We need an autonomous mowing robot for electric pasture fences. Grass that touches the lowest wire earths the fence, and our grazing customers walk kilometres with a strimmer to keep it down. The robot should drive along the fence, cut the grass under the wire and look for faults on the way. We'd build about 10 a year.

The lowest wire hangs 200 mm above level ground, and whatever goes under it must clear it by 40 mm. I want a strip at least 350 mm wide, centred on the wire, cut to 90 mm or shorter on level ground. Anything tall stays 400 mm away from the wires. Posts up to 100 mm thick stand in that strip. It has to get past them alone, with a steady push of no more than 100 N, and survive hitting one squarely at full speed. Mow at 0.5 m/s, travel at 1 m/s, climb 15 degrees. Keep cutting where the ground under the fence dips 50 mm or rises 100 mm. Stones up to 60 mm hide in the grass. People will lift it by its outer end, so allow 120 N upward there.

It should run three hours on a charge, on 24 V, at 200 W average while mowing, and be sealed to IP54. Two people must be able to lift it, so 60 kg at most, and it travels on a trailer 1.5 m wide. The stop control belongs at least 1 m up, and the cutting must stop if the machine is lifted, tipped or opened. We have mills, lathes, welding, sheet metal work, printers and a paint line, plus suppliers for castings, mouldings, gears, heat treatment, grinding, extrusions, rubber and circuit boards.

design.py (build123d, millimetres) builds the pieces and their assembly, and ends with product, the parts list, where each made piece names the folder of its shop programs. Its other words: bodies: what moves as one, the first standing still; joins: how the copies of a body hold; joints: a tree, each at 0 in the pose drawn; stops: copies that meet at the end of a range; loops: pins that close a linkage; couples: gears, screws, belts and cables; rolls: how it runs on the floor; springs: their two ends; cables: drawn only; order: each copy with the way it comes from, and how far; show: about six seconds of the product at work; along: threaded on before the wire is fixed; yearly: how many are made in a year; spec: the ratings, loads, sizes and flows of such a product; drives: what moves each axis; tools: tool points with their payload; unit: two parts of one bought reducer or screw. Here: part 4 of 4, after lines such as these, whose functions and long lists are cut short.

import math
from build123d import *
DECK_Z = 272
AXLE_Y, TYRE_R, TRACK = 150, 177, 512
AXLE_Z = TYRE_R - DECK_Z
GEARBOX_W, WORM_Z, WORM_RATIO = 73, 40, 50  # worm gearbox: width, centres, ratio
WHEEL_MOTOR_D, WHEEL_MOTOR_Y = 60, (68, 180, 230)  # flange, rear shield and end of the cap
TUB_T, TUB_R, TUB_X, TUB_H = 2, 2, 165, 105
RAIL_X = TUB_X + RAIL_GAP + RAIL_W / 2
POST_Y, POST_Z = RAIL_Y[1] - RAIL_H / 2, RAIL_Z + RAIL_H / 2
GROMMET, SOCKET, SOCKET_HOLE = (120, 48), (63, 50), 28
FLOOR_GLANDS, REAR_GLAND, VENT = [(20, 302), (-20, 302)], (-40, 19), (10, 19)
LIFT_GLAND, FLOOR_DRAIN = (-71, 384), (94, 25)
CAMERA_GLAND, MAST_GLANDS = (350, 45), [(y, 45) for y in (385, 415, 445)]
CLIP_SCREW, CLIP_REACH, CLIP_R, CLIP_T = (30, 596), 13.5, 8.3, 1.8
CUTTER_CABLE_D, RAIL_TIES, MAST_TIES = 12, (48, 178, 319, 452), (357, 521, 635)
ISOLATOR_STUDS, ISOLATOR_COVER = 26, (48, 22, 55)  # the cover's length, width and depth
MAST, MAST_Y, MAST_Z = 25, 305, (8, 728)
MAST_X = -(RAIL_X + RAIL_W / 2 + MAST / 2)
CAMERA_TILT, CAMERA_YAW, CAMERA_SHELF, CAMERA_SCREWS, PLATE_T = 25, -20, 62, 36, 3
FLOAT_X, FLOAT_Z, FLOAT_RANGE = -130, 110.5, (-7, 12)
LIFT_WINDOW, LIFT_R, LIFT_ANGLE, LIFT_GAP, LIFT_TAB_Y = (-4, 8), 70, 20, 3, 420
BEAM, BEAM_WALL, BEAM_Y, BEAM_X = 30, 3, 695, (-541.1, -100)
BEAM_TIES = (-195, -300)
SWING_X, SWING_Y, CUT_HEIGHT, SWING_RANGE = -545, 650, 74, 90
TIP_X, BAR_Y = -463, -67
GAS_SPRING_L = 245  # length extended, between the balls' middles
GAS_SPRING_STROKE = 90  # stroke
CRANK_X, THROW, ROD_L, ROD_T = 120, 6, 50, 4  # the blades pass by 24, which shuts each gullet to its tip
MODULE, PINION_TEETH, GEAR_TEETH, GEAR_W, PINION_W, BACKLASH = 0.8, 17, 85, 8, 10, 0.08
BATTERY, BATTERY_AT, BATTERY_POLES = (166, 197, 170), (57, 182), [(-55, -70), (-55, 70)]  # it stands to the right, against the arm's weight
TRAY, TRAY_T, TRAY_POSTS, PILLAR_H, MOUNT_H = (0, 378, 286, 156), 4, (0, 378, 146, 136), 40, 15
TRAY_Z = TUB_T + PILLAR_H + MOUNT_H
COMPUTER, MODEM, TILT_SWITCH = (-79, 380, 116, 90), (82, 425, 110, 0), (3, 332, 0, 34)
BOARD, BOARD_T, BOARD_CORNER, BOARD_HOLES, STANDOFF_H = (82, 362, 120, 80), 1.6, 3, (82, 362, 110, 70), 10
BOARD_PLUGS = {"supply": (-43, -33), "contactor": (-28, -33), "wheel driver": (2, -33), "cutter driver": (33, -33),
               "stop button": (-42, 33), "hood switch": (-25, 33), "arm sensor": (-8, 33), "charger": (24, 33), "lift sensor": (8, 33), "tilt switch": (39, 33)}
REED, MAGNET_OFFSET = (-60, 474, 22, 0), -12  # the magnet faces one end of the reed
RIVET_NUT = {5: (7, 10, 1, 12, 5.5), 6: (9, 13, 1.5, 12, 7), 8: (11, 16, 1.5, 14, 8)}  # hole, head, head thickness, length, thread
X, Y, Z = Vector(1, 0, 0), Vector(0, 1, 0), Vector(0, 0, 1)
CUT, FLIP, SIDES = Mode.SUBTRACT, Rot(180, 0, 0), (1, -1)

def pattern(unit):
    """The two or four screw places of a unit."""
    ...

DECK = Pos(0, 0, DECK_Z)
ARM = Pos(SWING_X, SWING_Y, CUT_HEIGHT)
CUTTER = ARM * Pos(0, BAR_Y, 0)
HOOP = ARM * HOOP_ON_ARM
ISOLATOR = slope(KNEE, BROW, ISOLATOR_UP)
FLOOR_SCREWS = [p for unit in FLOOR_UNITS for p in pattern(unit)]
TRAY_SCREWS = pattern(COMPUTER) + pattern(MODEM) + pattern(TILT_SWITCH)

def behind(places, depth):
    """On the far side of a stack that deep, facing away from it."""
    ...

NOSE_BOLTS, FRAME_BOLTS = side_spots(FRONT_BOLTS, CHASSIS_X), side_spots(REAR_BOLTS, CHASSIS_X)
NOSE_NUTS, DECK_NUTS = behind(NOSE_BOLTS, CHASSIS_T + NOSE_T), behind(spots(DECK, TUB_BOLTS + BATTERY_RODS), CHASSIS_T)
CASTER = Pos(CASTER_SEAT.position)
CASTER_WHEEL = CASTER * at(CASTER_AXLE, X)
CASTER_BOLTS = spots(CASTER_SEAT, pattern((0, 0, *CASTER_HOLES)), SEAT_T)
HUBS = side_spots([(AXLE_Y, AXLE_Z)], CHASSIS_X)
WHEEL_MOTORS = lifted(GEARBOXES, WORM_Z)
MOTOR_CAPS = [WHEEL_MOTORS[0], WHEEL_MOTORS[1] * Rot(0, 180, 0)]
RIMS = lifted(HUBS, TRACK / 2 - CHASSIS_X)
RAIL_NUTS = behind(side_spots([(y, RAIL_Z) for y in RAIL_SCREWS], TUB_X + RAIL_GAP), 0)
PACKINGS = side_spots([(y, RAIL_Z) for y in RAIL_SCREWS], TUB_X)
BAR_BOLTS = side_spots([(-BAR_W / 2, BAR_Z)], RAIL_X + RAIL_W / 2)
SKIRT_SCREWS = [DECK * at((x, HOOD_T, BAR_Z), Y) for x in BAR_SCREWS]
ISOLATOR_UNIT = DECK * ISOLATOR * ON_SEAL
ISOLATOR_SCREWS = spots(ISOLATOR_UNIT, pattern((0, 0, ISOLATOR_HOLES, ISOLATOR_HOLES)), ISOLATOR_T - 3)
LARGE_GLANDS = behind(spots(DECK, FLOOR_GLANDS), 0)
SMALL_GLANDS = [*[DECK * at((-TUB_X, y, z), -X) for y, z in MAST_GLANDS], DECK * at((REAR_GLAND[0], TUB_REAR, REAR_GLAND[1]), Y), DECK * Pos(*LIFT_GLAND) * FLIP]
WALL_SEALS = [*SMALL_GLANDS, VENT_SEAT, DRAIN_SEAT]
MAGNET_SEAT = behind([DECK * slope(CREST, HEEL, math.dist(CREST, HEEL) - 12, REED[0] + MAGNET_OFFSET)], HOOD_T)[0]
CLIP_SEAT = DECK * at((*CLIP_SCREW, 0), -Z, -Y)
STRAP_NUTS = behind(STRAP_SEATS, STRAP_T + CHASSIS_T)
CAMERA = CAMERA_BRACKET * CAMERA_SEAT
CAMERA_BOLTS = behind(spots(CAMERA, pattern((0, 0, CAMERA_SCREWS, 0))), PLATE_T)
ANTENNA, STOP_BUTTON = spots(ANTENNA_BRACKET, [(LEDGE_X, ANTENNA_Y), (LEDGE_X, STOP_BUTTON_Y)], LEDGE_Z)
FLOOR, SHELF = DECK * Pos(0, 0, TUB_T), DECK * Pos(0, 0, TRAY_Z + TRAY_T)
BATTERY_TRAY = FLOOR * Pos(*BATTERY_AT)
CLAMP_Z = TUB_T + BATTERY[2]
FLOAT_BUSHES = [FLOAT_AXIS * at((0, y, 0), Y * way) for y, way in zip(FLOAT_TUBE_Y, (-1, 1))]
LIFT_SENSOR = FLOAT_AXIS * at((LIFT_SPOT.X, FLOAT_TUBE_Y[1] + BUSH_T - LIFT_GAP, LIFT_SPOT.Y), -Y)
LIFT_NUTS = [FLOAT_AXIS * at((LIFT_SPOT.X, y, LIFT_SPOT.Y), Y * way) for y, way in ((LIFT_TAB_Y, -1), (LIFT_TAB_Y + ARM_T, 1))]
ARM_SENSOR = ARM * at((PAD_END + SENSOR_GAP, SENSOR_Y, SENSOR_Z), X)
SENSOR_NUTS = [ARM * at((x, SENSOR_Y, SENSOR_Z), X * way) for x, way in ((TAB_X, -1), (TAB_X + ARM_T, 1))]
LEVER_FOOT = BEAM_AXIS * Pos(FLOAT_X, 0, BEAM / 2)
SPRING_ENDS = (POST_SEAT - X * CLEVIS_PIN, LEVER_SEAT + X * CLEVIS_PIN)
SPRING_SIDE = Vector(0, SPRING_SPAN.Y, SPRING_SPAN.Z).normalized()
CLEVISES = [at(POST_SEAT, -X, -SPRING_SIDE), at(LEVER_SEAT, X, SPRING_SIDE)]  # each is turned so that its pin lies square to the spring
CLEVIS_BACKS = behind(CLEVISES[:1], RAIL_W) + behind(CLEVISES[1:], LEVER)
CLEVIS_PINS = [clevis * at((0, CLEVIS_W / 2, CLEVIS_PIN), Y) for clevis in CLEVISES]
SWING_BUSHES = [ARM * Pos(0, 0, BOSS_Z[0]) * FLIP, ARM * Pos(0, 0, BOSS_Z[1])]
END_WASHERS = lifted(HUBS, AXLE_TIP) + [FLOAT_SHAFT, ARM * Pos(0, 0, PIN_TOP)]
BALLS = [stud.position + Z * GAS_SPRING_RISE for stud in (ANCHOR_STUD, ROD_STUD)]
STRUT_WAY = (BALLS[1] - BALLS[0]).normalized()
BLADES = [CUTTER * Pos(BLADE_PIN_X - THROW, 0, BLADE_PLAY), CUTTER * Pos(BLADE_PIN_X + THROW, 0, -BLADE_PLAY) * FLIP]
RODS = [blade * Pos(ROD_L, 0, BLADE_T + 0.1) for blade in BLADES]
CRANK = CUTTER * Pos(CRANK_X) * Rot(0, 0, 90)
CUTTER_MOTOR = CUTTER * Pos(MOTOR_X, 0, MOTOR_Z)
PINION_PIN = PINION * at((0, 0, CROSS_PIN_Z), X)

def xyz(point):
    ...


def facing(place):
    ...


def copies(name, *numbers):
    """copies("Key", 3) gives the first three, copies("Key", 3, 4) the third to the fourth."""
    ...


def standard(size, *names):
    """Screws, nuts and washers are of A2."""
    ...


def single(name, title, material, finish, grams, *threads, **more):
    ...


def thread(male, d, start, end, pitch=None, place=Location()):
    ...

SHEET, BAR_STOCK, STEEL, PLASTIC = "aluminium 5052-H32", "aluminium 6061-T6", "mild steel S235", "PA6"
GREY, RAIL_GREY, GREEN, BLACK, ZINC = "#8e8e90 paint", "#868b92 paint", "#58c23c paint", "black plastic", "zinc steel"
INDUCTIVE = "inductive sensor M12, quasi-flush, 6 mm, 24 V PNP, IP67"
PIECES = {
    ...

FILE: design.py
    **single("Rail sleeve", "spacer sleeve 6.2 x 10 x 12", STEEL, ZINC, 4.6),
    **single("Mast sleeve", "spacer sleeve 6.2 x 10 x 21", "aluminium", "aluminium", 2.7),
    **single("Hook sleeve", "spacer sleeve 6.2 x 10 x 22", STEEL, ZINC, 8.3),
    **single("Post sleeve", "spacer sleeve 8.2 x 12 x 12", STEEL, ZINC, 5.7),
    **single("Lever sleeve", "spacer sleeve 8.2 x 12 x 16", STEEL, ZINC, 7.6),
    **single("Toe spacer", "spacer sleeve 5.3 x 10 x 3.5", "aluminium", "aluminium", 0.5),
    **single("Rail nut", "blind rivet nut M5, flat head, as set, steel", STEEL, ZINC, 2.2, thread(False, 5, RIVET_NUT[5][4] - RIVET_NUT[5][3], -RIVET_NUT[5][3])),
    **single("Beam nut", "blind rivet nut M6, flat head, as set, steel", STEEL, ZINC, 4.3, thread(False, 6, RIVET_NUT[6][4] - RIVET_NUT[6][3], -RIVET_NUT[6][3])),
    **single("Buffer nut", "blind rivet nut M8, flat head, as set, steel", STEEL, ZINC, 7, thread(False, 8, RIVET_NUT[8][4] - RIVET_NUT[8][3], -RIVET_NUT[8][3])),
    **single("Cable clip", "rubber-lined P-clip 12 x 12, hole M5", STEEL, ZINC, 8),
    **single("Rail tie", "cable tie 3.6 x 200, black, UV-stable", PLASTIC, BLACK, 1, flexible=True),
    **single("Mast tie", "cable tie 3.6 x 200, black, UV-stable", PLASTIC, BLACK, 1, flexible=True),
    **single("Beam tie", "cable tie 3.6 x 200, black, UV-stable", PLASTIC, BLACK, 1, flexible=True),
    **single("Entry tie", "cable tie 3.6 x 200, black, UV-stable", PLASTIC, BLACK, 1, flexible=True),
    **single("Mast plug", "square tube plug 25 x 25", "HDPE", BLACK, 3),
    **single("Lever plug", "square tube plug 20 x 20", "HDPE", BLACK, 2),
    **single("Grommet", "sealing grommet M25 for cable 10 to 14 mm, IP67", "TPE", "#e6e4de rubber", 4),
    **single("Charging socket", "charging socket 30 V 10 A, 2 poles and a pilot pin, with cap, IP67", PLASTIC, BLACK, 25, thread(True, SOCKET_HOLE, 0, -16, 1.5)),
    **single("Socket nut", "panel nut M28 x 1.5", PLASTIC, BLACK, 2, thread(False, SOCKET_HOLE, 0, 5, 1.5)),
    **single("Floor gland", "cable gland M16 x 1.5 for 8 mm cable, IP68", PLASTIC, BLACK, 6.4, thread(True, 16, 0, -9, 1.5)),
    **single("Floor gland nut", "gland locknut M16 x 1.5", PLASTIC, BLACK, 1.3, thread(False, 16, 0, 5, 1.5)),
    **single("Wall gland", "cable gland M12 x 1.5 for 5 mm cable, IP68", PLASTIC, BLACK, 3.5, thread(True, 12, 0, -9, 1.5)),
    **single("Vent", "membrane vent plug M12 x 1.5, IP68", PLASTIC, BLACK, 2, thread(True, 12, 0, -9, 1.5)),
    **single("Wall nut", "gland locknut M12 x 1.5", PLASTIC, BLACK, 0.8, thread(False, 12, 0, 5, 1.5)),
    **single("Drain plug", "drain plug M12 x 1.5 with labyrinth, IP66", PLASTIC, BLACK, 3, thread(True, 12, 0, -9, 1.5)),
    **single("Drain nut", "castellated locknut M12 x 1.5 for a drain plug", PLASTIC, BLACK, 0.8, thread(False, 12, 0, 5, 1.5)),
    **single("Camera gland", "cable gland M20 x 1.5 with a slit seal, for a 5 mm cable that has its plug on, IP67", PLASTIC, BLACK, 12, thread(True, 20, 0, -9, 1.5)),
    **single("Camera gland nut", "gland locknut M20 x 1.5", PLASTIC, BLACK, 2, thread(False, 20, 0, 6, 1.5)),
    **{name: {"bought": f"flat sealing ring {size} x 1", "material": "rubber NBR", "finish": "black rubber", "grams": grams} for name, size, grams in (
        ("Wall seal", "12 x 15", 0.1), ("Floor seal", "16 x 19", 0.1), ("Camera gland seal", "20 x 23", 0.1), ("Socket seal", "28 x 36", 0.5))},
    **single("Pillar", "hexagon standoff M4 x 40, male and female", "brass C360", "brass", 13, thread(True, 4, 0, -7), thread(False, 4, PILLAR_H, PILLAR_H - 12)),
    **single("Board standoff", "hexagon standoff M3 x 10, male and female", "brass C360", "brass", 2, thread(True, 3, 0, -6), thread(False, 3, STANDOFF_H, 2)),
    **single("Rubber mount", "rubber mount 15 x 15, M4 stud and M4 socket", "rubber", "black rubber", 7, thread(True, 4, 0, -10), thread(False, 4, MOUNT_H, MOUNT_H - 6)),
    **single("Battery", "LiFePO4 battery 25.6 V 30 Ah with protection board, thermistor and terminal caps, 80 A", "ABS", BLACK, 6500),
    **single("Main fuse", "covered fuse holder with MIDI fuse 70 A 32 V", PLASTIC, BLACK, 45),
    **single("Fuse block", "covered blade fuse block 32 V, 2 ways (5, 3 A) with minus bus 100 A", PLASTIC, BLACK, 90),
    **single("Drive fuse block", "covered fuse block 32 V 100 A, 2 MIDI ways (40, 30 A) and a blade way (2 A)", PLASTIC, BLACK, 120),
    **single("Charge fuse", "fuse holder with blade fuse 10 A 32 V", PLASTIC, BLACK, 15),
    **single("Contactor", "DC contactor 100 A, coil 24 V 6 W, with terminal caps", PLASTIC, BLACK, 260),
    **single("Wheel driver", "two-channel DC motor driver 24 V, 2 x 25 A, with enable, serial and encoder inputs and terminals for the brakes", "aluminium", "black paint", 200),
    **single("Cutter driver", "brushless motor driver 24 V 25 A, enable and Hall inputs, braking", "aluminium", "black paint", 150),
    **single("Converter", "DC-DC converter 24 V to 12 V 5 A", "aluminium", "aluminium", 160),
    **single("Computer", "fanless vision computer 12 V 25 W", "aluminium", "black paint", 700),
    **single("Modem", "mobile modem with RTK GNSS receiver and inertial sensor, 12 V 4 W", "aluminium", "aluminium", 170),
    **single("Stereo camera", "stereo camera, 120 mm base, USB 3, 5 V 2 W, IP66", "aluminium", "black paint", 230, *[thread(False, 4, 0, 8, place=Pos(x, y)) for x, y in pattern((0, 0, CAMERA_SCREWS, 0))]),
    **single("Antenna", "combined GNSS and LTE antenna with two coaxial leads, through-hole mount M12, 3.3 V, IP67", "ASA", "white plastic", 120, thread(True, 12, 0, -14, 1)),
    **single("Arm sensor", INDUCTIVE, "brass C360", "nickel", 30, thread(True, 12, 0, 55, 1)),
    **single("Lift sensor", INDUCTIVE, "brass C360", "nickel", 30, thread(True, 12, 0, 55, 1)),
    **single("Tilt switch", "tilt switch 30 V 0.5 A, damped, opens at 25 degrees in any direction, screw mount", "ABS", BLACK, 20),
    **single("Hood switch", "reed switch 30 V 0.5 A, screw mount", "ABS", BLACK, 4),

    **standard("BEARING 6204", "Wheel bearing outer ring", "Wheel bearing inner ring"),
    **standard("BEARING 6001", "Crank bearing outer ring", "Crank bearing inner ring"),
    **standard("CLINCH M5", "Tail nut", "Clip nut"),
    **standard("CLINCH M6", "Deck nut", "Nose nut", "Strap nut"),
    **standard("INSERT M6x10", "Skid insert"),
    **standard("ISO2338 4x12", "Dowel"),
    **standard("MAGNET 10x3", "Hood magnet"),
    **standard("ROD M6x200", "Battery rod"),
    **standard("ISO7089 M6", "Side washer", "Tub washer", "Bar washer", "Strap washer", "Mast washer", "Head washer", "Clamp washer", "Root washer"),
    **standard("ISO7089 M8", "Flange washer", "Clevis washer"),
    **standard("ISO4032 M6", "Rod nut", "Stud nut"),
    **standard("ISO4035 M12x1", "Sensor nut", "Antenna nut"),
    **standard("ISO10511 M3", "Hood switch nut"),
    **standard("ISO10511 M4", "Isolator nut", "Stop button nut"),
    **standard("ISO7040 M6", "Mast nut", "Head nut", "Clamp nut", "Hook nut"),
    **standard("ISO7040 M8", "Caster nut", "Clevis nut"),
    **standard("ISO4017 M6x12", "Frame bolt"),
    **standard("ISO4017 M6x16", "Nose bolt", "Tub bolt", "Strap bolt", "Root bolt"),
    **standard("ISO4017 M6x30", "Bar bolt"),
    **standard("ISO4017 M6x40", "Foot bolt"),
    **standard("ISO4017 M6x45", "Head bolt"),
    **standard("ISO4017 M6x55", "Mast bolt"),
    **standard("ISO4017 M8x20", "Caster bolt"),
    **standard("ISO4017 M8x30", "Flange bolt"),
    **standard("ISO4017 M8x40", "Clevis bolt"),
    **standard("ISO4017 M8x45", "Tip bolt"),
    **standard("ISO4017 M10x20", "End bolt"),
    **standard("ISO4762 M3x6", "Board screw"),
    **standard("ISO4762 M3x12", "Hood switch screw"),
    **standard("ISO4762 M4x8", "Mount screw", "Tray screw"),
    **standard("ISO4762 M4x10", "Floor screw", "Camera screw"),
    **standard("ISO4762 M4x12", "Isolator screw", "Stop button screw"),
    **standard("ISO4762 M4x16", "Motor screw"),
    **standard("ISO4762 M6x35", "Skid screw"),
    **standard("ISO7380 M4x30", "Cover screw"),
    **standard("ISO7380 M5x10", "Skirt screw", "Clip screw"),
    **standard("ISO7380 M5x12", "Toe screw"),
    **standard("ISO7380 M5x16", "Rail screw"),
    **standard("ISO7380 M6x20", "Guide screw"),
    **standard("ISO7380 M6x35", "Hook bolt"),
}

# ---- Bodies and joins
HANDS, LEVELS = ((1, "right"), (2, "left")), ((1, "upper"), (2, "lower"))
REAR_FRAME_WELDS = [("End plate-1", "Cross tube-1"), ("End plate-2", "Cross tube-1"), ("Drop tube-1", "Cross tube-1"), ("Float tube-1", "Drop tube-1"), ("Stop pin-1", "Drop tube-1"), ("Lift tab-1", "Drop tube-1"), ("Outrigger-1", "Cross tube-1"), ("Caster seat-1", "Outrigger-1")]
CARRIER_WELDS = [("Float shaft-1", "Beam-1"), ("Stop plate-1", "Float shaft-1"), ("Beam cap-1", "Beam-1"), ("Latch block-1", "Beam cap-1"), ("Lever-1", "Beam-1"), ("Sensor tab-1", "Beam-1"), ("Pivot bracket-1", "Beam-1"), ("Swing pin-1", "Pivot bracket-1")]
HOOP_WELDS = [("Tip plate-1", "Hoop-1"), ("Strut plate-1", "Hoop-1"), ("Root plate-1", "Hoop-1"), ("Swing boss-1", "Root plate-1"), ("Stop pad-1", "Root plate-1")]


def ones(*names):
    return [f"{name}-1" for name in names]


def pair(name, n):
    """The two copies that belong to hub n."""
    return copies(name, 2 * n - 1, 2 * n)


def joined(kind, pieces, *hosts):
    """Each of the pieces to its host; the hosts share them evenly."""
    return [[piece, hosts[k * len(hosts) // len(pieces)], kind] for k, piece in enumerate(pieces)]


BODIES = {
    "frame": ["Chassis-1"],
    **{f"{hand} wheel": [f"{name}-{n}" for name in ("Axle", "Spacer ring", "Shaft circlip", "Worm wheel", "Wheel hub", "Rim", "Tyre", "End washer", "Lock washer", "End bolt")] + pair("Wheel key", n) + pair("Wheel bearing inner ring", n) for n, hand in HANDS},
    **{f"{hand} rotor": [f"Wheel rotor-{n}", f"Brake disc-{n}"] for n, hand in HANDS},
    "caster fork": ["Caster fork-1"],
    "caster wheel": ["Caster wheel-1"],
    "carrier": [*ones("Beam", "Lever sleeve", "Lever plug", "Arm sensor", "Ball stud", "Beam nut", "Buffer nut", "Buffer", "Home buffer", "Catch magnet"), *[a for a, _ in CARRIER_WELDS], *copies("End washer", 3, 4), *copies("Lock washer", 3, 4), *copies("End bolt", 3, 4), *copies("Sensor nut", 2), *copies("Beam tie", 2),
                *[f"{name}-2" for name in ("Clevis", "Clevis bolt", "Clevis washer", "Clevis nut", "Hook sleeve", "Hook bolt", "Hook nut")]],
    "arm": [*ones("Hoop", "Tip spacer", "Tip washer", "Tip bolt", "Stud nut", "Gear case", "Gear cover", "Wear plate", "Inner shoe", "Case gasket", "Grease nipple", "Cutter motor", "Spine", "Stiffener", "Guide strip", "Skid", "Skid bridge"),
            *[a for a, _ in HOOP_WELDS], "Ball stud-2", *copies("Pivot bush", 2), *copies("Felt wiper", 2), *copies("Root washer", 3), *copies("Root bolt", 3), *copies("Dowel", 2), *copies("Cover screw", 6), *copies("Motor screw", 2),
            *copies("Crank bearing outer ring", 2), *copies("Guide sleeve", 7), *copies("Guide screw", 5), *copies("Skid insert", 2), *copies("Skid screw", 2)],
    "gas spring tube": ["Gas spring tube-1"],
    "gas spring rod": ones("Gas spring rod", "Rod socket"),
    "crank": [*ones("Crankshaft", "Clutch hub", "Gear", "Pressure washer", "Disc spring", "Tab washer", "Clutch nut", "Crank key", "Crank disc"), *copies("Eccentric", 2), *copies("Crank bearing inner ring", 2)],
    "cutter rotor": ones("Cutter rotor", "Pinion", "Pinion pin"),
    **{f"{level} rod": [f"Connecting rod-{n}", f"Blade pin-{n}"] for n, level in LEVELS},
    **{f"{level} blade": [f"Blade-{n}"] for n, level in LEVELS},
    "stop button": ["Stop button head-1"],
    "isolator": ["Isolator barrel-1"],
}

# Every screw that has no locknut or lock washer goes in with thread-locking compound, which is no join of its own here
# Crush sleeves are faced to a push fit in their tubes, and are drawn at the tubes' nominal inside size
JOINS = [
    *[[a, b, "weld"] for a, b in [*REAR_FRAME_WELDS, *CARRIER_WELDS, *HOOP_WELDS, ("Stop pad-1", "Swing boss-1"), ("Hoop-1", "Swing boss-1"), ("Tail cover-1", "Tub-1"), ("Post-1", "Right rail-1")]],
    *joined("press", copies("Deck nut", len(DECK_NUTS)) + copies("Strap nut", 2), "Chassis-1"),
    *joined("press", copies("Nose nut", len(NOSE_NUTS)), "Nose plate-1"),
    *joined("press", copies("Tail nut", 2), "Tail cover-1"),
    ["Clip nut-1", "Tub-1", "press"],
    # Rivet nuts are upset behind the wall, and their bulge is not drawn
    *joined("crimp", copies("Rail nut", len(RAIL_NUTS)), "Right rail-1", "Left rail-1"),
    *joined("crimp", ones("Beam nut", "Buffer nut"), "Beam-1"),
    *joined("press", copies("Wheel bearing inner ring", 4), *copies("Axle", 2)),
    *joined("press", copies("Shaft seal", 2), *copies("Bearing housing", 2)),
    *joined("snap", copies("Bore circlip", 2), *copies("Bearing housing", 2)),
    *joined("snap", copies("Shaft circlip", 2), *copies("Axle", 2)),
    # Bushes and dowels are sold oversize for an H7 hole, and the crankshaft's upper journal is ground to k5; all are drawn at nominal size
    *joined("press", copies("Float bush", 2) + copies("Pivot bush", 2), "Float tube-1", "Swing boss-1"),
    ["Crank bearing outer ring-2", "Gear cover-1", "press"],
    ["Crank bearing inner ring-1", "Crankshaft-1", "press"],
    *joined("press", copies("Blade pin", 2), *copies("Connecting rod", 2)),
    *joined("press", copies("Dowel", 2), "Gear case-1"),
    *[["Pinion pin-1", host, "press"] for host in ones("Pinion", "Cutter rotor")],
    *joined("press", copies("Skid insert", 2), "Skid-1"),  # knurled and set with heat
    *joined("press", ones("Mast plug", "Lever plug"), *ones("Mast", "Lever")),  # they hold by ribs that are not drawn
    *joined("glue", ones("Hood gasket", "Front gasket", "Hood magnet", "Catch magnet"), *ones("Tub", "Front bar", "Hood", "Home buffer")),
    *joined("glue", copies("Corner seal", 2), "Front bar-1"),
    *joined("tie", copies("Rail tie", len(RAIL_TIES)), "Right rail-1"),
    *joined("tie", copies("Mast tie", len(MAST_TIES)), "Mast-1"),
    *joined("tie", copies("Beam tie", len(BEAM_TIES)), "Beam-1"),
    ["Entry tie-1", "Cable bracket-1", "tie"],
    ["Front bar-1", "Hood-1", "glue"],  # three screws carry it, and it is bedded in sealant against the run-off
    ["Grommet-1", "Tub-1", "snap"],
]


def hinge(name, on, moves, place, axis, **more):
    return {"name": name, "type": "hinge", "on": on, "moves": moves, "at": xyz(place), "axis": xyz(axis), **more}


def slide(name, on, moves, place, axis, ends, **more):
    return {**hinge(name, on, moves, place, axis, range=ends, **more), "type": "slide"}


STRUT_SPARE = round(GAS_SPRING_L - (BALLS[1] - BALLS[0]).length, 1)
JOINTS = [
    *[hinge(f"{hand} wheel", "frame", f"{hand} wheel", RIMS[n - 1], X) for n, hand in HANDS],
    *[hinge(f"{hand} rotor", "frame", f"{hand} rotor", WHEEL_MOTORS[n - 1], Y) for n, hand in HANDS],
    hinge("caster swivel", "frame", "caster fork", CASTER, Z),
    hinge("caster roll", "caster fork", "caster wheel", CASTER_WHEEL, X),
    hinge("float", "frame", "carrier", FLOAT_BUSHES[1], Y, range=list(FLOAT_RANGE)),
    hinge("swing", "carrier", "arm", ARM, -Z, range=[0, SWING_RANGE]),
    hinge("gas spring turn", "carrier", "gas spring tube", BALLS[0], Z),  # a ball joint that turns in one plane
    slide("gas spring stroke", "gas spring tube", "gas spring rod", BALLS[1], STRUT_WAY, [STRUT_SPARE - GAS_SPRING_STROKE, STRUT_SPARE]),
    hinge("crank", "arm", "crank", CRANK, Z),
    hinge("cutter rotor", "arm", "cutter rotor", CUTTER_MOTOR, Z),
    *[hinge(f"{level} rod", "crank", f"{level} rod", RODS[n - 1], Z) for n, level in LEVELS],
    slide("upper blade", "arm", "upper blade", BLADES[0], X, [0, 2 * THROW]),
    slide("lower blade", "arm", "lower blade", BLADES[1], -X, [0, 2 * THROW]),
    # The latch of the stop button and the isolator's detents are inside these units, and are not drawn
    slide("stop button", "frame", "stop button", STOP_BUTTON, -Z, [0, 5], holds_by=ones("Stop button head", "Stop button body")),
    hinge("isolator", "frame", "isolator", DECK * ISOLATOR, facing(DECK * ISOLATOR * FLIP), range=[0, 90], holds_by=ones("Isolator barrel", "Isolator body")),
]


# ---- Order of assembly
def put(pieces, way=None, travel=60):
    pieces = [pieces] if isinstance(pieces, str) else pieces
    return {"put": pieces} if way is None else {"put": pieces, "from": xyz(way), "travel": travel}


def fit(name, places, travel, first=1):
    """Each copy comes in along its own axis."""
    return [put(f"{name}-{k}", facing(place), travel) for k, place in enumerate(places, first)]


def led(piece, *moves):
    """The straight moves that take it from its place to the outside."""
    return {"put": [piece], "path": [xyz(move) for move in moves]}


def group(name, *steps):
    return {"group": name, "steps": list(steps)}


def laid(pieces, how):
    return {"put": pieces, "in_place": how}


def bearing(name, n):
    return [f"{name} bearing outer ring-{n}", f"{name} bearing inner ring-{n}"]


def end_steps(n):
    return [put(f"{name}-{n}", facing(END_WASHERS[n - 1]), travel) for name, travel in (("End washer", 10), ("Lock washer", 10), ("End bolt", 25))]


def hub_steps(n, hand):
    out = Vector(facing(HUBS[n - 1]))
    gearmotor = [f"{name}-{n}" for name in ("Worm gearbox", "Worm wheel", "Wheel motor", "Wheel rotor", "Brake disc", "Brake magnet", "Wheel encoder", "Motor cap")]
    return [
        group(f"{hand} axle", put(f"Axle-{n}"), put(bearing("Wheel", 2 * n), -out, 115), put(f"Spacer ring-{n}", -out, 100), put(bearing("Wheel", 2 * n - 1), -out, 90), put(f"Shaft circlip-{n}", -out, 80)),
        group(f"{hand} hub", put(f"Bearing housing-{n}"), put(f"@{hand} axle", out, 130), put(f"Bore circlip-{n}", out, 85), put(f"Shaft seal-{n}", out, 80), put(pair("Wheel key", n), Z, 10)),
        put(f"@{hand} hub", out, 80), put(gearmotor, -out, 75),
        put(copies("Flange washer", 4 * n - 3, 4 * n), out, 10), put(copies("Flange bolt", 4 * n - 3, 4 * n), out, 35),
    ]


CHASSIS_STEPS = [
    put("Chassis-1"), put(copies("Deck nut", len(DECK_NUTS)), -Z, 10), *fit("Strap nut", STRAP_NUTS, 10),
    group("nose", put("Nose plate-1"), *fit("Nose nut", NOSE_NUTS, 10)), put("@nose", -Z, 150),
    group("rear frame", put("Cross tube-1"), put("End plate-1", X), put("End plate-2", -X), put("Drop tube-1", -Z), put("Float tube-1", -Y, 110), put("Stop pin-1", Y, 70), put("Outrigger-1", -Z), put("Caster seat-1", -Z, 20), put("Lift tab-1", -Z, 50),
          *fit("Float bush", FLOAT_BUSHES, 25), put("Lift sensor-1", -Y, 40), *fit("Sensor nut", LIFT_NUTS, 40, 3)),
    put("@rear frame", -Z, 150),
    *fit("Side washer", NOSE_BOLTS + FRAME_BOLTS, 10), *fit("Nose bolt", NOSE_BOLTS, 20), *fit("Frame bolt", FRAME_BOLTS, 20),
    *[step for n, hand in HANDS for step in hub_steps(n, hand)],
]

TUB_STEPS = [
    group("tail", put("Tail cover-1"), put(copies("Tail nut", 2), -Z, 10)),
    group("right rail", put("Right rail-1"), put("Post-1", Z), put("Rail sleeve-1", -Y, 25), put("Post sleeve-1", Z, 50), *fit("Rail nut", RAIL_NUTS[:4], 15)),
    group("left rail", put("Left rail-1"), put("Rail sleeve-2", -Y, 25), put("Rail sleeve-3", Y, 220), *fit("Rail nut", RAIL_NUTS[4:], 15, 5)),
    group("tub", put("Tub-1"), put("Clip nut-1", Z, 10), put("@tail", Z, 80), *fit("Rail packing", PACKINGS, 10), put("Mast shim-1", -X, 10), put("@right rail", X), put("@left rail", -X), *fit("Rail screw", RAIL_NUTS, 20),
          put("Grommet-1", -Y, 15), put("Socket seal-1", -Y, 10), put("Charging socket-1", -Y, 35), put("Socket nut-1", Y, 35),
          *fit("Floor seal", LARGE_GLANDS, 10), *fit("Floor gland", LARGE_GLANDS, 15), put(copies("Floor gland nut", 2), Z, 15),
          put("Camera gland seal-1", -X, 10), put("Camera gland-1", -X, 15), put("Camera gland nut-1", X, 50),
          *fit("Wall seal", WALL_SEALS, 10), *fit("Wall gland", SMALL_GLANDS, 15), put("Vent-1", Y, 15), put("Drain plug-1", -Z, 15),
          put(copies("Wall nut", 3), X, 50), put(["Wall nut-4", "Wall nut-6"], -Y, 200), put(["Wall nut-5", "Drain nut-1"], Z, 110),
          put("Cable clip-1", -Z, 10), put("Clip screw-1", -Z, 15),
          put("Hood switch-1", Z, 10), put(copies("Hood switch screw", 2), Z, 15), *[led(nut, Z * -8, Y * -40, Z * 40) for nut in copies("Hood switch nut", 2)], put("Hood gasket-1", Z, 10)),
    put("@tub", Z), put("Cable bracket-1", Z, 110), put(copies("Tub washer", 6), Z, 10), put(copies("Tub bolt", 6), Z, 20),
    group("mast", put("Mast-1"), put(copies("Mast sleeve", 2), -Z, 100), put(copies("Mast sleeve", 3, 4), Z, 75), put("Mast plug-1", Z, 15),
          put("Mast strap-1", X, 10), put("Mast washer-1", -X, 10), put("Foot bolt-1", -X, 45), put("Mast washer-3", X, 15), put("Mast nut-1", X, 15),
          group("camera", put("Camera bracket-1"), put("Stereo camera-1", facing(CAMERA)), *fit("Camera screw", CAMERA_BOLTS, 15)), put("@camera", Vector(-1, 0, 0), 100),
          group("antenna", put("Antenna bracket-1"), put("Antenna-1", Z, 20), put("Antenna nut-1", -Z, 15),
                put(ones("Stop button body", "Stop button head"), Z, 25), put(copies("Stop button screw", 2), Z, 70), put(copies("Stop button nut", 2), -Z, 12)), put("@antenna", X, 100),
          put(copies("Head washer", 2), -X, 10), put(copies("Head bolt", 2), -X, 50), put(copies("Head washer", 3, 4), X, 20), put(copies("Head nut", 2), X, 20)),
    put("@mast", -X), put(copies("Strap washer", 2), -X, 10), put(copies("Strap bolt", 2), -X, 20),
    put("Mast washer-2", -X, 10), put("Mast bolt-1", -X, 60), put("Mast washer-4", X, 15), put("Mast nut-2", X, 15),
    put(ones("Wheel driver", "Cutter driver", "Converter", "Contactor", "Main fuse", "Fuse block", "Drive fuse block", "Charge fuse"), Z, 120), put(copies("Floor screw", len(FLOOR_SCREWS)), Z, 15),
    put("Battery tray-1", Z, 120), put(copies("Battery rod", 2), Z, 20), put(copies("Rod nut", 2), Z, 200),
    put(copies("Pillar", 4), Z, 15), put(copies("Rubber mount", 4), Z, 15),
    group("electronics", put("Electronics tray-1"), put(ones("Computer", "Modem", "Tilt switch"), Z), put(copies("Tray screw", len(TRAY_SCREWS)), Z, 12), put(copies("Board standoff", 4), Z, 10), put("Control board-1", Z, 10), put(copies("Board screw", 4), Z, 10)),
    put("@electronics", Z, 80), put(copies("Mount screw", 4), Z, 12),
    put("Battery-1", Z, 200), put("Clamp bar-1", Z, 30), put(copies("Clamp washer", 2), Z, 15), put(copies("Clamp nut", 2), Z, 15),
]

# The gear case is packed with grease before its cover goes on, which is no step here
CUTTER_STEPS = [
    group("cutter motor", put(ones("Cutter motor", "Cutter rotor")), put("Pinion-1", -Z, 20), put("Pinion pin-1", facing(PINION_PIN), 15)),
    *[group(f"{level} rod", put(f"Connecting rod-{n}"), put(f"Blade pin-{n}", facing(RODS[n - 1] * FLIP), 10)) for n, level in LEVELS],
    group("clutch", put("Clutch hub-1"), put("Gear-1", Z, 20), put("Pressure washer-1", Z, 15), put("Disc spring-1", Z, 15), put("Tab washer-1", Z, 10), put("Clutch nut-1", Z, 10)),
    group("crank", put("Crankshaft-1"), put("Crank key-1", Y, 10), put("Eccentric-2", Z, 40), put("Crank disc-1", Z, 35), put("Eccentric-1", Z, 30), put("@upper rod", Z, 30), put("@clutch", Z, 25), put(bearing("Crank", 1), Z, 15)),
    group("cover", put("Gear cover-1"), put(bearing("Crank", 2), Z, 20), put("Wear plate-1", Z, 10), put("Felt wiper-2", Z, 10)),
    group("cutter", put("Gear case-1"), put("Grease nipple-1", Z, 10), put(copies("Dowel", 2), -Z, 15), put("@cutter motor", Z, 40), put(copies("Motor screw", 2), -Z, 50), put("Felt wiper-1", -Z, 15),
          put("@crank", -Z, 40), put("Spine-1", -Z, 20), put("Stiffener-1", Z, 20), put("Blade-1", -Z, 20), put("Blade-2", -Z, 20), put("@lower rod", -Z, 20),
          put(copies("Guide sleeve", 7), -Z, 10), put("Guide strip-1", -Z, 10), put(copies("Guide screw", 5), -Z, 25), put("Case gasket-1", -Z, 20), put("@cover", -Z, 25), put("Inner shoe-1", -Z, 50), put(copies("Cover screw", 6), -Z, 35),
          group("skid", put("Skid-1"), put(copies("Skid insert", 2), Z, 15)), put("@skid", -Z, 20), put("Skid bridge-1", Z, 20), put(copies("Skid screw", 2), Z, 40), put("Tip spacer-1", Z, 20)),
    group("arm", put("Root plate-1"), put("Stop pad-1", Y, 20), put("Swing boss-1", -Z), put("Hoop-1", Z, 30), put("Tip plate-1", Z, 20), put("Strut plate-1", Z, 20), *fit("Pivot bush", SWING_BUSHES, 20),
          put("@cutter", -Z, 100), put(copies("Root washer", 3), Z, 20), put(copies("Root bolt", 3), Z, 25), put("Tip washer-1", Z, 10), put("Tip bolt-1", Z, 50)),
]

CARRIER_STEPS = [
    group("carrier", put("Beam-1"), put("Float shaft-1", -Y, 40), put("Stop plate-1", -Y, 120), put("Beam cap-1", -X, 10), put("Latch block-1", -X, 10), put("Lever-1", Z, 20), put("Sensor tab-1", -Y, 10), put("Pivot bracket-1", Y, 20), put("Swing pin-1", Z, 15),
          put("Lever sleeve-1", facing(LEVER_FOOT), 30), put("Lever plug-1", facing(LEVER_FOOT), 15), put("Beam nut-1", Z, 15), put("Buffer nut-1", -Y, 20), put("Arm sensor-1", X, 40), *fit("Sensor nut", SENSOR_NUTS, 35),
          put("Buffer-1", -X, 15), group("home stop", put("Home buffer-1"), put("Catch magnet-1", -Y, 10)), put("@home stop", -Y, 25)),
    put("@carrier", Y, 120), *end_steps(3),
    put(ones("Caster plate", "Caster fork", "Caster wheel"), -Z), put(copies("Caster bolt", 4), Z, 25), *[led(f"Caster nut-{k}", Z * -16, X * math.copysign(60, bolt.position.X - CASTER.position.X), Z * -140) for k, bolt in enumerate(CASTER_BOLTS, 1)],
    *fit("Clevis", CLEVISES, 10), *fit("Clevis bolt", CLEVISES, 45), *fit("Clevis washer", CLEVIS_BACKS, 30), *fit("Clevis nut", CLEVIS_BACKS, 30),
    group("spring", put("Relief spring-1"), *fit("Hook sleeve", CLEVIS_PINS, 25)), put("@spring", -SPRING_SIDE, 50), *fit("Hook bolt", CLEVIS_PINS, 40), *fit("Hook nut", behind(CLEVIS_PINS, 0), 15),
    *CUTTER_STEPS, put("@arm", Z, 100), *end_steps(4),
    # The studs are screwed in first, and the gas spring's sockets are then clipped over them
    put([*copies("Ball stud", 2), *ones("Gas spring tube", "Gas spring rod", "Rod socket")], Z, 20), put("Stud nut-1", -Z, 12),
]

# The cables are threaded and connected before the ties are drawn tight, and have no steps of their own
LAST_STEPS = [
    *[step for n, _ in HANDS for step in (put([f"Wheel hub-{n}", f"Rim-{n}", f"Tyre-{n}"], facing(HUBS[n - 1]), 70), *end_steps(n))],
    laid(copies("Rail tie", len(RAIL_TIES)) + copies("Mast tie", len(MAST_TIES)) + copies("Beam tie", len(BEAM_TIES)) + ["Entry tie-1"], "tied"), put(copies("Toe spacer", 2), Z, 10),
    group("hood", put("Hood-1"), put("Front bar-1", -Y, 20), *fit("Skirt screw", SKIRT_SCREWS, 12), put("Front gasket-1", -Z, 10), put(copies("Corner seal", 2), -Z, 40), put("Hood magnet-1", facing(MAGNET_SEAT), 10),
          put("Isolator gasket-1", facing(ISOLATOR), 10), put(ones("Isolator body", "Isolator dial", "Isolator barrel"), facing(ISOLATOR)), *fit("Isolator screw", ISOLATOR_SCREWS, 20), *fit("Isolator nut", behind(ISOLATOR_SCREWS, 0), 12)),
    led("@hood", Z * 15, Y * -70, Z * 150), put(copies("Bar shim", 2), Z, 25), *fit("Bar washer", BAR_BOLTS, 10), *fit("Bar bolt", BAR_BOLTS, 35), put(copies("Toe screw", 2), Z, 15),
]


# Their lugs and plugs, which are fitted after threading, are not drawn
def cornered(d, corners, body="frame"):
    """Straight runs between the corners, with bends of 3.3 diameters."""
    points = [Vector(p) + Z * DECK_Z for p in corners]
    ways = [(b - a).normalized() for a, b in zip(points, points[1:])]
    through = [(points[0], ways[0])]
    for p, before, after in zip(points[1:], ways, ways[1:]):
        reach = 3.3 * d * math.tan(math.radians(before.get_angle(after) / 2))
        through += [(p - before * reach, before), (p + after * reach, after)]
    return [[body, xyz(p), xyz(way)] for p, way in [*through, (points[-1], ways[-1])]]


def draped(before, points, after, body="frame"):
    """A free curve through the points, between two stretches that are held."""
    chain = [Vector(before[-1][1]), *[Vector(p) + Z * DECK_Z for p in points], Vector(after[0][1])]
    tangent = lambda a, p, b: ((p - a).normalized() * (b - p).length + (b - p).normalized() * (p - a).length).normalized()
    return before + [[body, xyz(p), xyz(tangent(a, p, b))] for a, p, b in zip(chain, chain[1:], chain[2:])] + after


def wire(d, colour, *corners):
    return {"d": d, "finish": f"{colour} rubber", "through": cornered(d, corners)}


def on_deck(place, *offset):
    return (place * Pos(*offset)).position - Z * DECK_Z


def plug(name, high, aside=0):
    """The corners at which a lead rises from its socket on the control board."""
    x, y = BOARD[0] + BOARD_PLUGS[name][0] + aside, BOARD[1] + BOARD_PLUGS[name][1]
    return (x, y, TRAY_Z + TRAY_T + STANDOFF_H + BOARD_T), (x, y, high)


def cutter_cable():
    d = CUTTER_CABLE_D
    rail_top, beam_top = POST_Z + d / 2, FLOAT_Z + (BEAM + d) / 2 - DECK_Z
    inside = cornered(d, [(124, 341, 28), (124, 321, 28), (154, 294, 40), (154, 80, 48), (GROMMET[0], 44, GROMMET[1]), (GROMMET[0], -14, GROMMET[1])])
    on_rail = cornered(d, [(RAIL_X, RAIL_TIES[0], rail_top), (RAIL_X, RAIL_TIES[-1] - 10, rail_top)])
    in_clip = cornered(d, [on_deck(CLIP_SEAT, -CLIP_REACH, y, CLIP_R) for y in (-10, 10)])
    on_beam = cornered(d, [(x, BEAM_Y, beam_top) for x in (BEAM_TIES[0] + 10, BEAM_TIES[1] - 70)], "carrier")
    entry = cornered(d, [on_deck(CUTTER_MOTOR, 0, y, 66) for y in (42, 32)], "arm")
    through = draped(inside, [(125, -55, 38), (143, -85, 30), (175, -105, 36), (204, -102, 56), (218, -80, 80), (214, -51, 99), (199, -11, 113)], on_rail)
    through = draped(through, [(189, 489, 118), (196, 527, 126), (169, 580, 123), (126, 607, 98), (103, 633, 74), (113, 683, 52), (155, 724, 34), (175, 759, 3), (160, 792, -31), (111, 796, -53), (83, 741, -53), (93, 688, -37), (86, 634, -16)], in_clip)
    through = draped(through, [(-35, 618, -25), (-80, 645, -78), (-130, 668, -125)], on_beam)
    return {"d": d, "finish": "#4c4846 rubber", "through": draped(through, [(-428, 698, -125), (-465, 725, -83), (-435, 754, -33), (-373, 742, -35), (-355, 712, -63), (-364, 679, -95)], entry, "carrier")}


def down_the_mast(k):
    """The upper and lower corner of the k-th lead on the mast's back, counted from the right."""
    return [(MAST_X + 7 - 5.2 * k, MAST_Y + MAST / 2 + 2.6, z) for z in (668, 130 + 25 * k)]


def through_the_wall(gland, out):
    return (-out, gland[0], 100), (-out, *gland)


# Supply: 25.6 V 30 Ah battery, 80 A > 70 A main fuse > 100 A isolator > 100 A contactor > drive fuse block, on 10 mm2 cores.
#   All three motors at their peaks, with brakes and computer, draw 62 A.
#   40 A way > wheel driver (2 x 25 A). 30 A way > cutter driver (25 A). Both on 6 mm2. 2 A way > control board, to precharge and watch the drivers' rail.
#   Isolator > fuse block with minus bus. 5 A way > converter > 12 V 5 A for computer and modem. 3 A way > control board > 9 V 1 A for its controller.
#   Charging socket (7 A charger) > 10 A charge fuse > the battery's side of the isolator: it charges with the key out.
# Wheel motors (8 A, 17 A peak), brakes (0.45 A) and encoders: an 8 mm hybrid cable each, to the terminals of the wheel driver.
# Cutter motor (10 A, 25 A peak) and its Hall sensors: the grey 12 mm cable, to the cutter driver.
# The stop button's first contact feeds the contactor's coil and both brakes, which the control board switches. Its second contact, the hood
#   switch and the tilt switch feed the enable inputs of both drivers and of the coil; the charger's pilot pin pulls these low.
#   The cutter driver's enable also needs the lift sensor and the arm sensor: the knife stops when the bar is raised, or hangs because the robot is lifted,
#   and while the arm is off its home stop.
#   The controller reads the loop through a transistor's gate, so no program can bridge it. After a cut-out it waits for a new start.
#   Only a stop by the arm sensor alone, at a post, is excepted: there the controller starts the knife again by itself once the arm is home.
# The control board reads the arm sensor and the lift sensor (24 V, 10 mA each), and commands both drivers over their signal leads.
# Stereo camera: USB 3 to the computer. Antenna: a coaxial lead each for GNSS and LTE to the modem. Modem and control board: USB to the computer.
POLES = [[on_deck(ISOLATOR_UNIT, side * ISOLATOR_STUDS / 2, y, -45) for y in (-ISOLATOR_COVER[1] / 2, -70)] for side in SIDES]
PLUS, MINUS = (on_deck(BATTERY_TRAY, x - 12, y, CLAMP_Z + 7) for x, y in BATTERY_POLES)
SENSOR_TAIL, BEAM_FACE = on_deck(ARM_SENSOR, 0, 0, 62), BEAM_Y - BEAM / 2 - 2
CABLES = [
    wire(6.5, "red", PLUS, PLUS - X * 52, (-62, 128, 110), (-62, 128, 32)),  # battery to main fuse
    wire(6.5, "red", (-62, 92, 32), (-62, 92, 92), (-125, 40, 92), (-125, 22, 40), (-60, 18, 22), POLES[1][1], POLES[1][0]),  # main fuse to isolator, with slack to lift the hood off
    wire(6.5, "red", *POLES[0], (25, 50, 14), (-90, 46, 14), (-146, 62, 48), (-140, 100, 104), (-118, 140, 104), (-118, 140, 64)),  # isolator to contactor, likewise
    wire(6.5, "red", (-118, 170, 64), (-118, 170, 92), (-118, 222, 92), (-118, 222, 32)),  # contactor to drive fuse block
    wire(5, "red", (-111, 140, 59), (-84, 140, 59), (-62, 180, 59), (-62, 180, 30)),  # contactor's live terminal to fuse block
    wire(5, "red", (-101, 269, 26), (-101, 294, 26), (-44, 294, 26), (-44, 329, 26)),  # drive fuse block to wheel driver
    wire(5, "red", (-118, 262, 30), (-118, 262, 50), (-36, 322, 50), (50, 322, 50), (100, 322, 30), (100, 341, 30)),  # drive fuse block to cutter driver
    wire(6.5, "black", MINUS, MINUS - X * 52, (-62, 250, 110), (-62, 250, 30)),  # battery to minus bus
    wire(5, "black", (-55, 250, 26), (-37, 250, 26), (-37, 329, 26)),  # minus bus to wheel driver
    wire(5, "black", (-62, 257, 26), (-62, 272, 26), (-45, 316, 44), (50, 318, 44), (80, 321, 20), (108, 321, 20), (108, 341, 20)),  # minus bus to cutter driver
    wire(4, "red", (SOCKET[0], 26, SOCKET[1] + 5), (SOCKET[0], 58, SOCKET[1] + 5), (-118, 58, 55), (-118, 69, 40), (-118, 69, 18)),  # charging socket to charge fuse
    wire(4, "red", (-109, 92, 14), (-96, 92, 14), (-80, 92, 27), (-69, 92, 27)),  # charge fuse to main fuse
    wire(4, "black", (SOCKET[0], 26, SOCKET[1] - 5), (SOCKET[0], 64, SOCKET[1] - 5), (-38, 64, 40), (-38, 226, 40), (-58, 246, 52), (-58, 246, 30)),  # charging socket to minus bus
    wire(3, "black", (SOCKET[0] + 6, 26, SOCKET[1]), (SOCKET[0] + 6, 50, SOCKET[1]), (156, 72, 78), (156, 345, 78), (134, 368, 96), *plug("charger", 96)[::-1]),  # charger's pilot pin
    wire(4, "black", (-75, 223, 22), (-75, 223, 66), (-109, 292, 66), (-109, 300, 16), (-109, 341, 16)),  # fuse block to converter
    wire(4, "black", *plug("supply", 92), (39, 294, 92), (-42, 289, 78), (-49, 207, 70), (-49, 207, 22)),  # fuse block to board
    wire(4, "black", (-120, 341, 20), (-120, 293, 20), (-120, 293, 74), (-120, 328, 74)),  # converter to computer
    wire(4, "black", (-100, 347, 26), (-100, 347, 51), (20, 347, 51), (90, 420, 51), (90, 470, 51), (90, 470, 80), (90, 440, 80)),  # converter to modem
    wire(4, "black", *plug("contactor", 98, -3), (51, 300, 98), (-50, 298, 82), (-90, 262, 80), (-101, 155, 80), (-101, 155, 52)),  # contactor's coil
    wire(3, "red", *plug("contactor", 104, 3), (57, 305, 104), (-50, 305, 86), (-139, 290, 86), (-135, 262, 62), (-135, 262, 30)),  # drivers' rail
    wire(5, "grey", *plug("wheel driver", 92), (84, 292, 92), (84, 292, 16), (40, 308, 16), (40, 329, 16)),  # wheel driver's signals and brakes
    wire(4, "grey", *plug("cutter driver", 92), (149, 329, 92), (149, 329, 46), (149, 347, 16), (130, 347, 16)),  # cutter driver's signals
    wire(3, "black", (REED[0] + 15, REED[1], TUB_H + 3), (0, REED[1], TUB_H + 3), (0, 430, 120), *plug("hood switch", 120)[::-1]),  # hood switch
    wire(3, "black", on_deck(SHELF, *TILT_SWITCH[:2], 22), (*TILT_SWITCH[:2], 112), *plug("tilt switch", 112)[::-1]),  # tilt switch
    wire(4, "black", on_deck(LIFT_SENSOR, 0, 0, 62), on_deck(LIFT_SENSOR, 0, 0, 84), (*LIFT_GLAND, -84), (*LIFT_GLAND, 28), (LIFT_GLAND[0], 420, 28), (24, 466, 28), (24, 466, 98), (24, 372, 104),
         *plug("lift sensor", 104)[::-1]),  # lift sensor
    # The USB plugs stand 35 out of the computer's front, and 28 out of board and modem.
    wire(4, "black", (-70, 328, 98), (-70, 279, 98), (-70, 279, 135), (-21, 362, 135), (-21, 362, 79), (BOARD[0] - BOARD[2] / 2, 362, 79)),  # computer to board
    wire(4, "black", (-88, 328, 98), (-88, 279, 98), (-88, 279, 142), (-15, 425, 142), (-15, 425, 85), (34, 425, 85)),  # computer to modem
    *[wire(8, "black", on_deck(cap, -42, WHEEL_MOTOR_Y[2] - 14, 0), (x, AXLE_Y + WHEEL_MOTOR_Y[2] - 14, AXLE_Z + WORM_Z), (x, y, AXLE_Z + WORM_Z), (x, y, 34), (x, 329, 34)) for cap, (x, y) in zip(MOTOR_CAPS, FLOOR_GLANDS)],
    wire(5, "black", on_deck(CAMERA, 40, 35.5, 15), on_deck(CAMERA, 40, 62, 15), (MAST_X + 7, 345, 730), *[(down_the_mast(0)[0][0] + out, down_the_mast(0)[0][1], z) for out, z in ((0, 690), (0, 510), (10, 450), (0, 370), (0, 130))],
         *through_the_wall(CAMERA_GLAND, 210), (-128, *CAMERA_GLAND), (-128, 276, 45), (-106, 276, 98), (-106, 328, 98)),  # stereo camera
    *[wire(5, "black", on_deck(ANTENNA, x, 0, -14), on_deck(ANTENNA, x, 0, -60), *down_the_mast(k), *through_the_wall(gland, 204), (turn, *gland), (port, 478, 45), (port, 478, 90), (port, 440, 90))
      for k, x, gland, turn, port in zip((1, 2), (2.6, -2.6), MAST_GLANDS, (40, 20), (56, 40))],  # GNSS and LTE
    wire(5, "yellow", on_deck(STOP_BUTTON, 0, 0, -20), on_deck(STOP_BUTTON, 0, 0, -45), (-202, 378, 700), *down_the_mast(3), *through_the_wall(MAST_GLANDS[2], 210), (-115, *MAST_GLANDS[2]), (-100, 482, 45), (4, 482, 45), (4, 482, 97), (4, 395, 97),
         *plug("stop button", 97)[::-1]),  # stop button
    {"d": 4, "finish": "black rubber", "through": draped(
        cornered(4, [SENSOR_TAIL, SENSOR_TAIL + X * 14, (SENSOR_TAIL.X + 14, BEAM_FACE, SENSOR_TAIL.Z), (BEAM_TIES[0] + 10, BEAM_FACE, SENSOR_TAIL.Z)], "carrier"),
        [(-155, 660, -142), (-112, 640, -128), (-66, 660, -85), (-44, 690, -20)],
        cornered(4, [(REAR_GLAND[0], 660, REAR_GLAND[1]), (REAR_GLAND[0], 520, REAR_GLAND[1]), (14, 492, 19), (14, 492, 92), (14, 404, 92), (50, 404, 92), *plug("arm sensor", 92)[::-1]]))},  # arm sensor
    cutter_cable(),
]

product = {
    "name": "Autonomous fence-line mowing robot",
    "yearly": 10,
    "pieces": PIECES,
    "bodies": BODIES,
    "joins": JOINS,
    "joints": JOINTS,
    "stops": [
        *[{"joint": "float", "at": end, "between": ones("Stop plate", "Stop pin")} for end in FLOAT_RANGE],
        {"joint": "swing", "at": 0, "between": ["Stop pad-1", "Catch magnet-1"]},
        {"joint": "swing", "at": SWING_RANGE, "between": ["Hoop-1", "Buffer-1"]},
    ],
    "loops": [
        {"between": ["gas spring rod", "arm"], "at": xyz(BALLS[1]), "axis": xyz(Z)},
        *[{"between": [f"{level} rod", f"{level} blade"], "at": xyz(BLADES[n - 1]), "axis": xyz(Z)} for n, level in LEVELS],
    ],
    "couples": [
        *[{"follows": f"{hand} rotor", "drive": f"{hand} wheel", "ratio": WORM_RATIO, "between": [f"Wheel rotor-{n}", f"Worm wheel-{n}"], "unit": True} for n, hand in HANDS],
        {"follows": "cutter rotor", "drive": "crank", "ratio": -GEAR_TEETH / PINION_TEETH, "between": ones("Pinion", "Gear")},
    ],
    # The relief spring takes two thirds of the arm's weight, and the skid carries the rest: 15 N on level ground.
    "springs": [{"copy": "Relief spring-1", "from": ["frame", xyz(SPRING_ENDS[0])], "to": ["carrier", xyz(SPRING_ENDS[1])]}],
    "drives": [
        *[{"joint": f"{hand} wheel", "by": [f"Wheel motor-{n}", f"Wheel rotor-{n}"], "rated": 16, "peak": 35, "speed": 360, "brake": True} for n, hand in HANDS],
        {"joint": "crank", "by": ones("Cutter motor", "Cutter rotor"), "rated": 1.2, "peak": 3, "speed": 9000, "brake": False},
    ],
    "tools": [{"on": "Spine-1", "at": xyz(CUTTER * Pos(TIP_X)), "payload_kg": 0}],
    "rolls": {"along": xyz(-Y), "wheels": [["right wheel", "Tyre-1"], ["left wheel", "Tyre-2"], ["caster roll", "Caster wheel-1"]]},
    "cables": CABLES,
    "order": CHASSIS_STEPS + TUB_STEPS + CARRIER_STEPS + LAST_STEPS,
    "show": [
        {"move": {"roll": roll, "crank": 360 * turns, "swing": swing, "float": lift}, "seconds": seconds}
        for roll, turns, swing, lift, seconds in ((350, 3, 0, 0, 1.5), (750, 6, SWING_RANGE - 5, 0, 1.5), (1000, 8, 0, 0, 1), (1250, 10, 0, LIFT_WINDOW[1] - 1, 1), (1500, 12, 0, 0, 1))
    ],
    "spec": {"grams": 45000, "volts": 24, "watts": 200, "run_hours": 3, "ip": 54,
             "loads": [{"on": "Tip plate-1", "newtons": 120, "way": xyz(Z), "at": xyz(HOOP)}]},  # the arm lifted by its tip against the upper stop; hoop and cutter bar share it
}
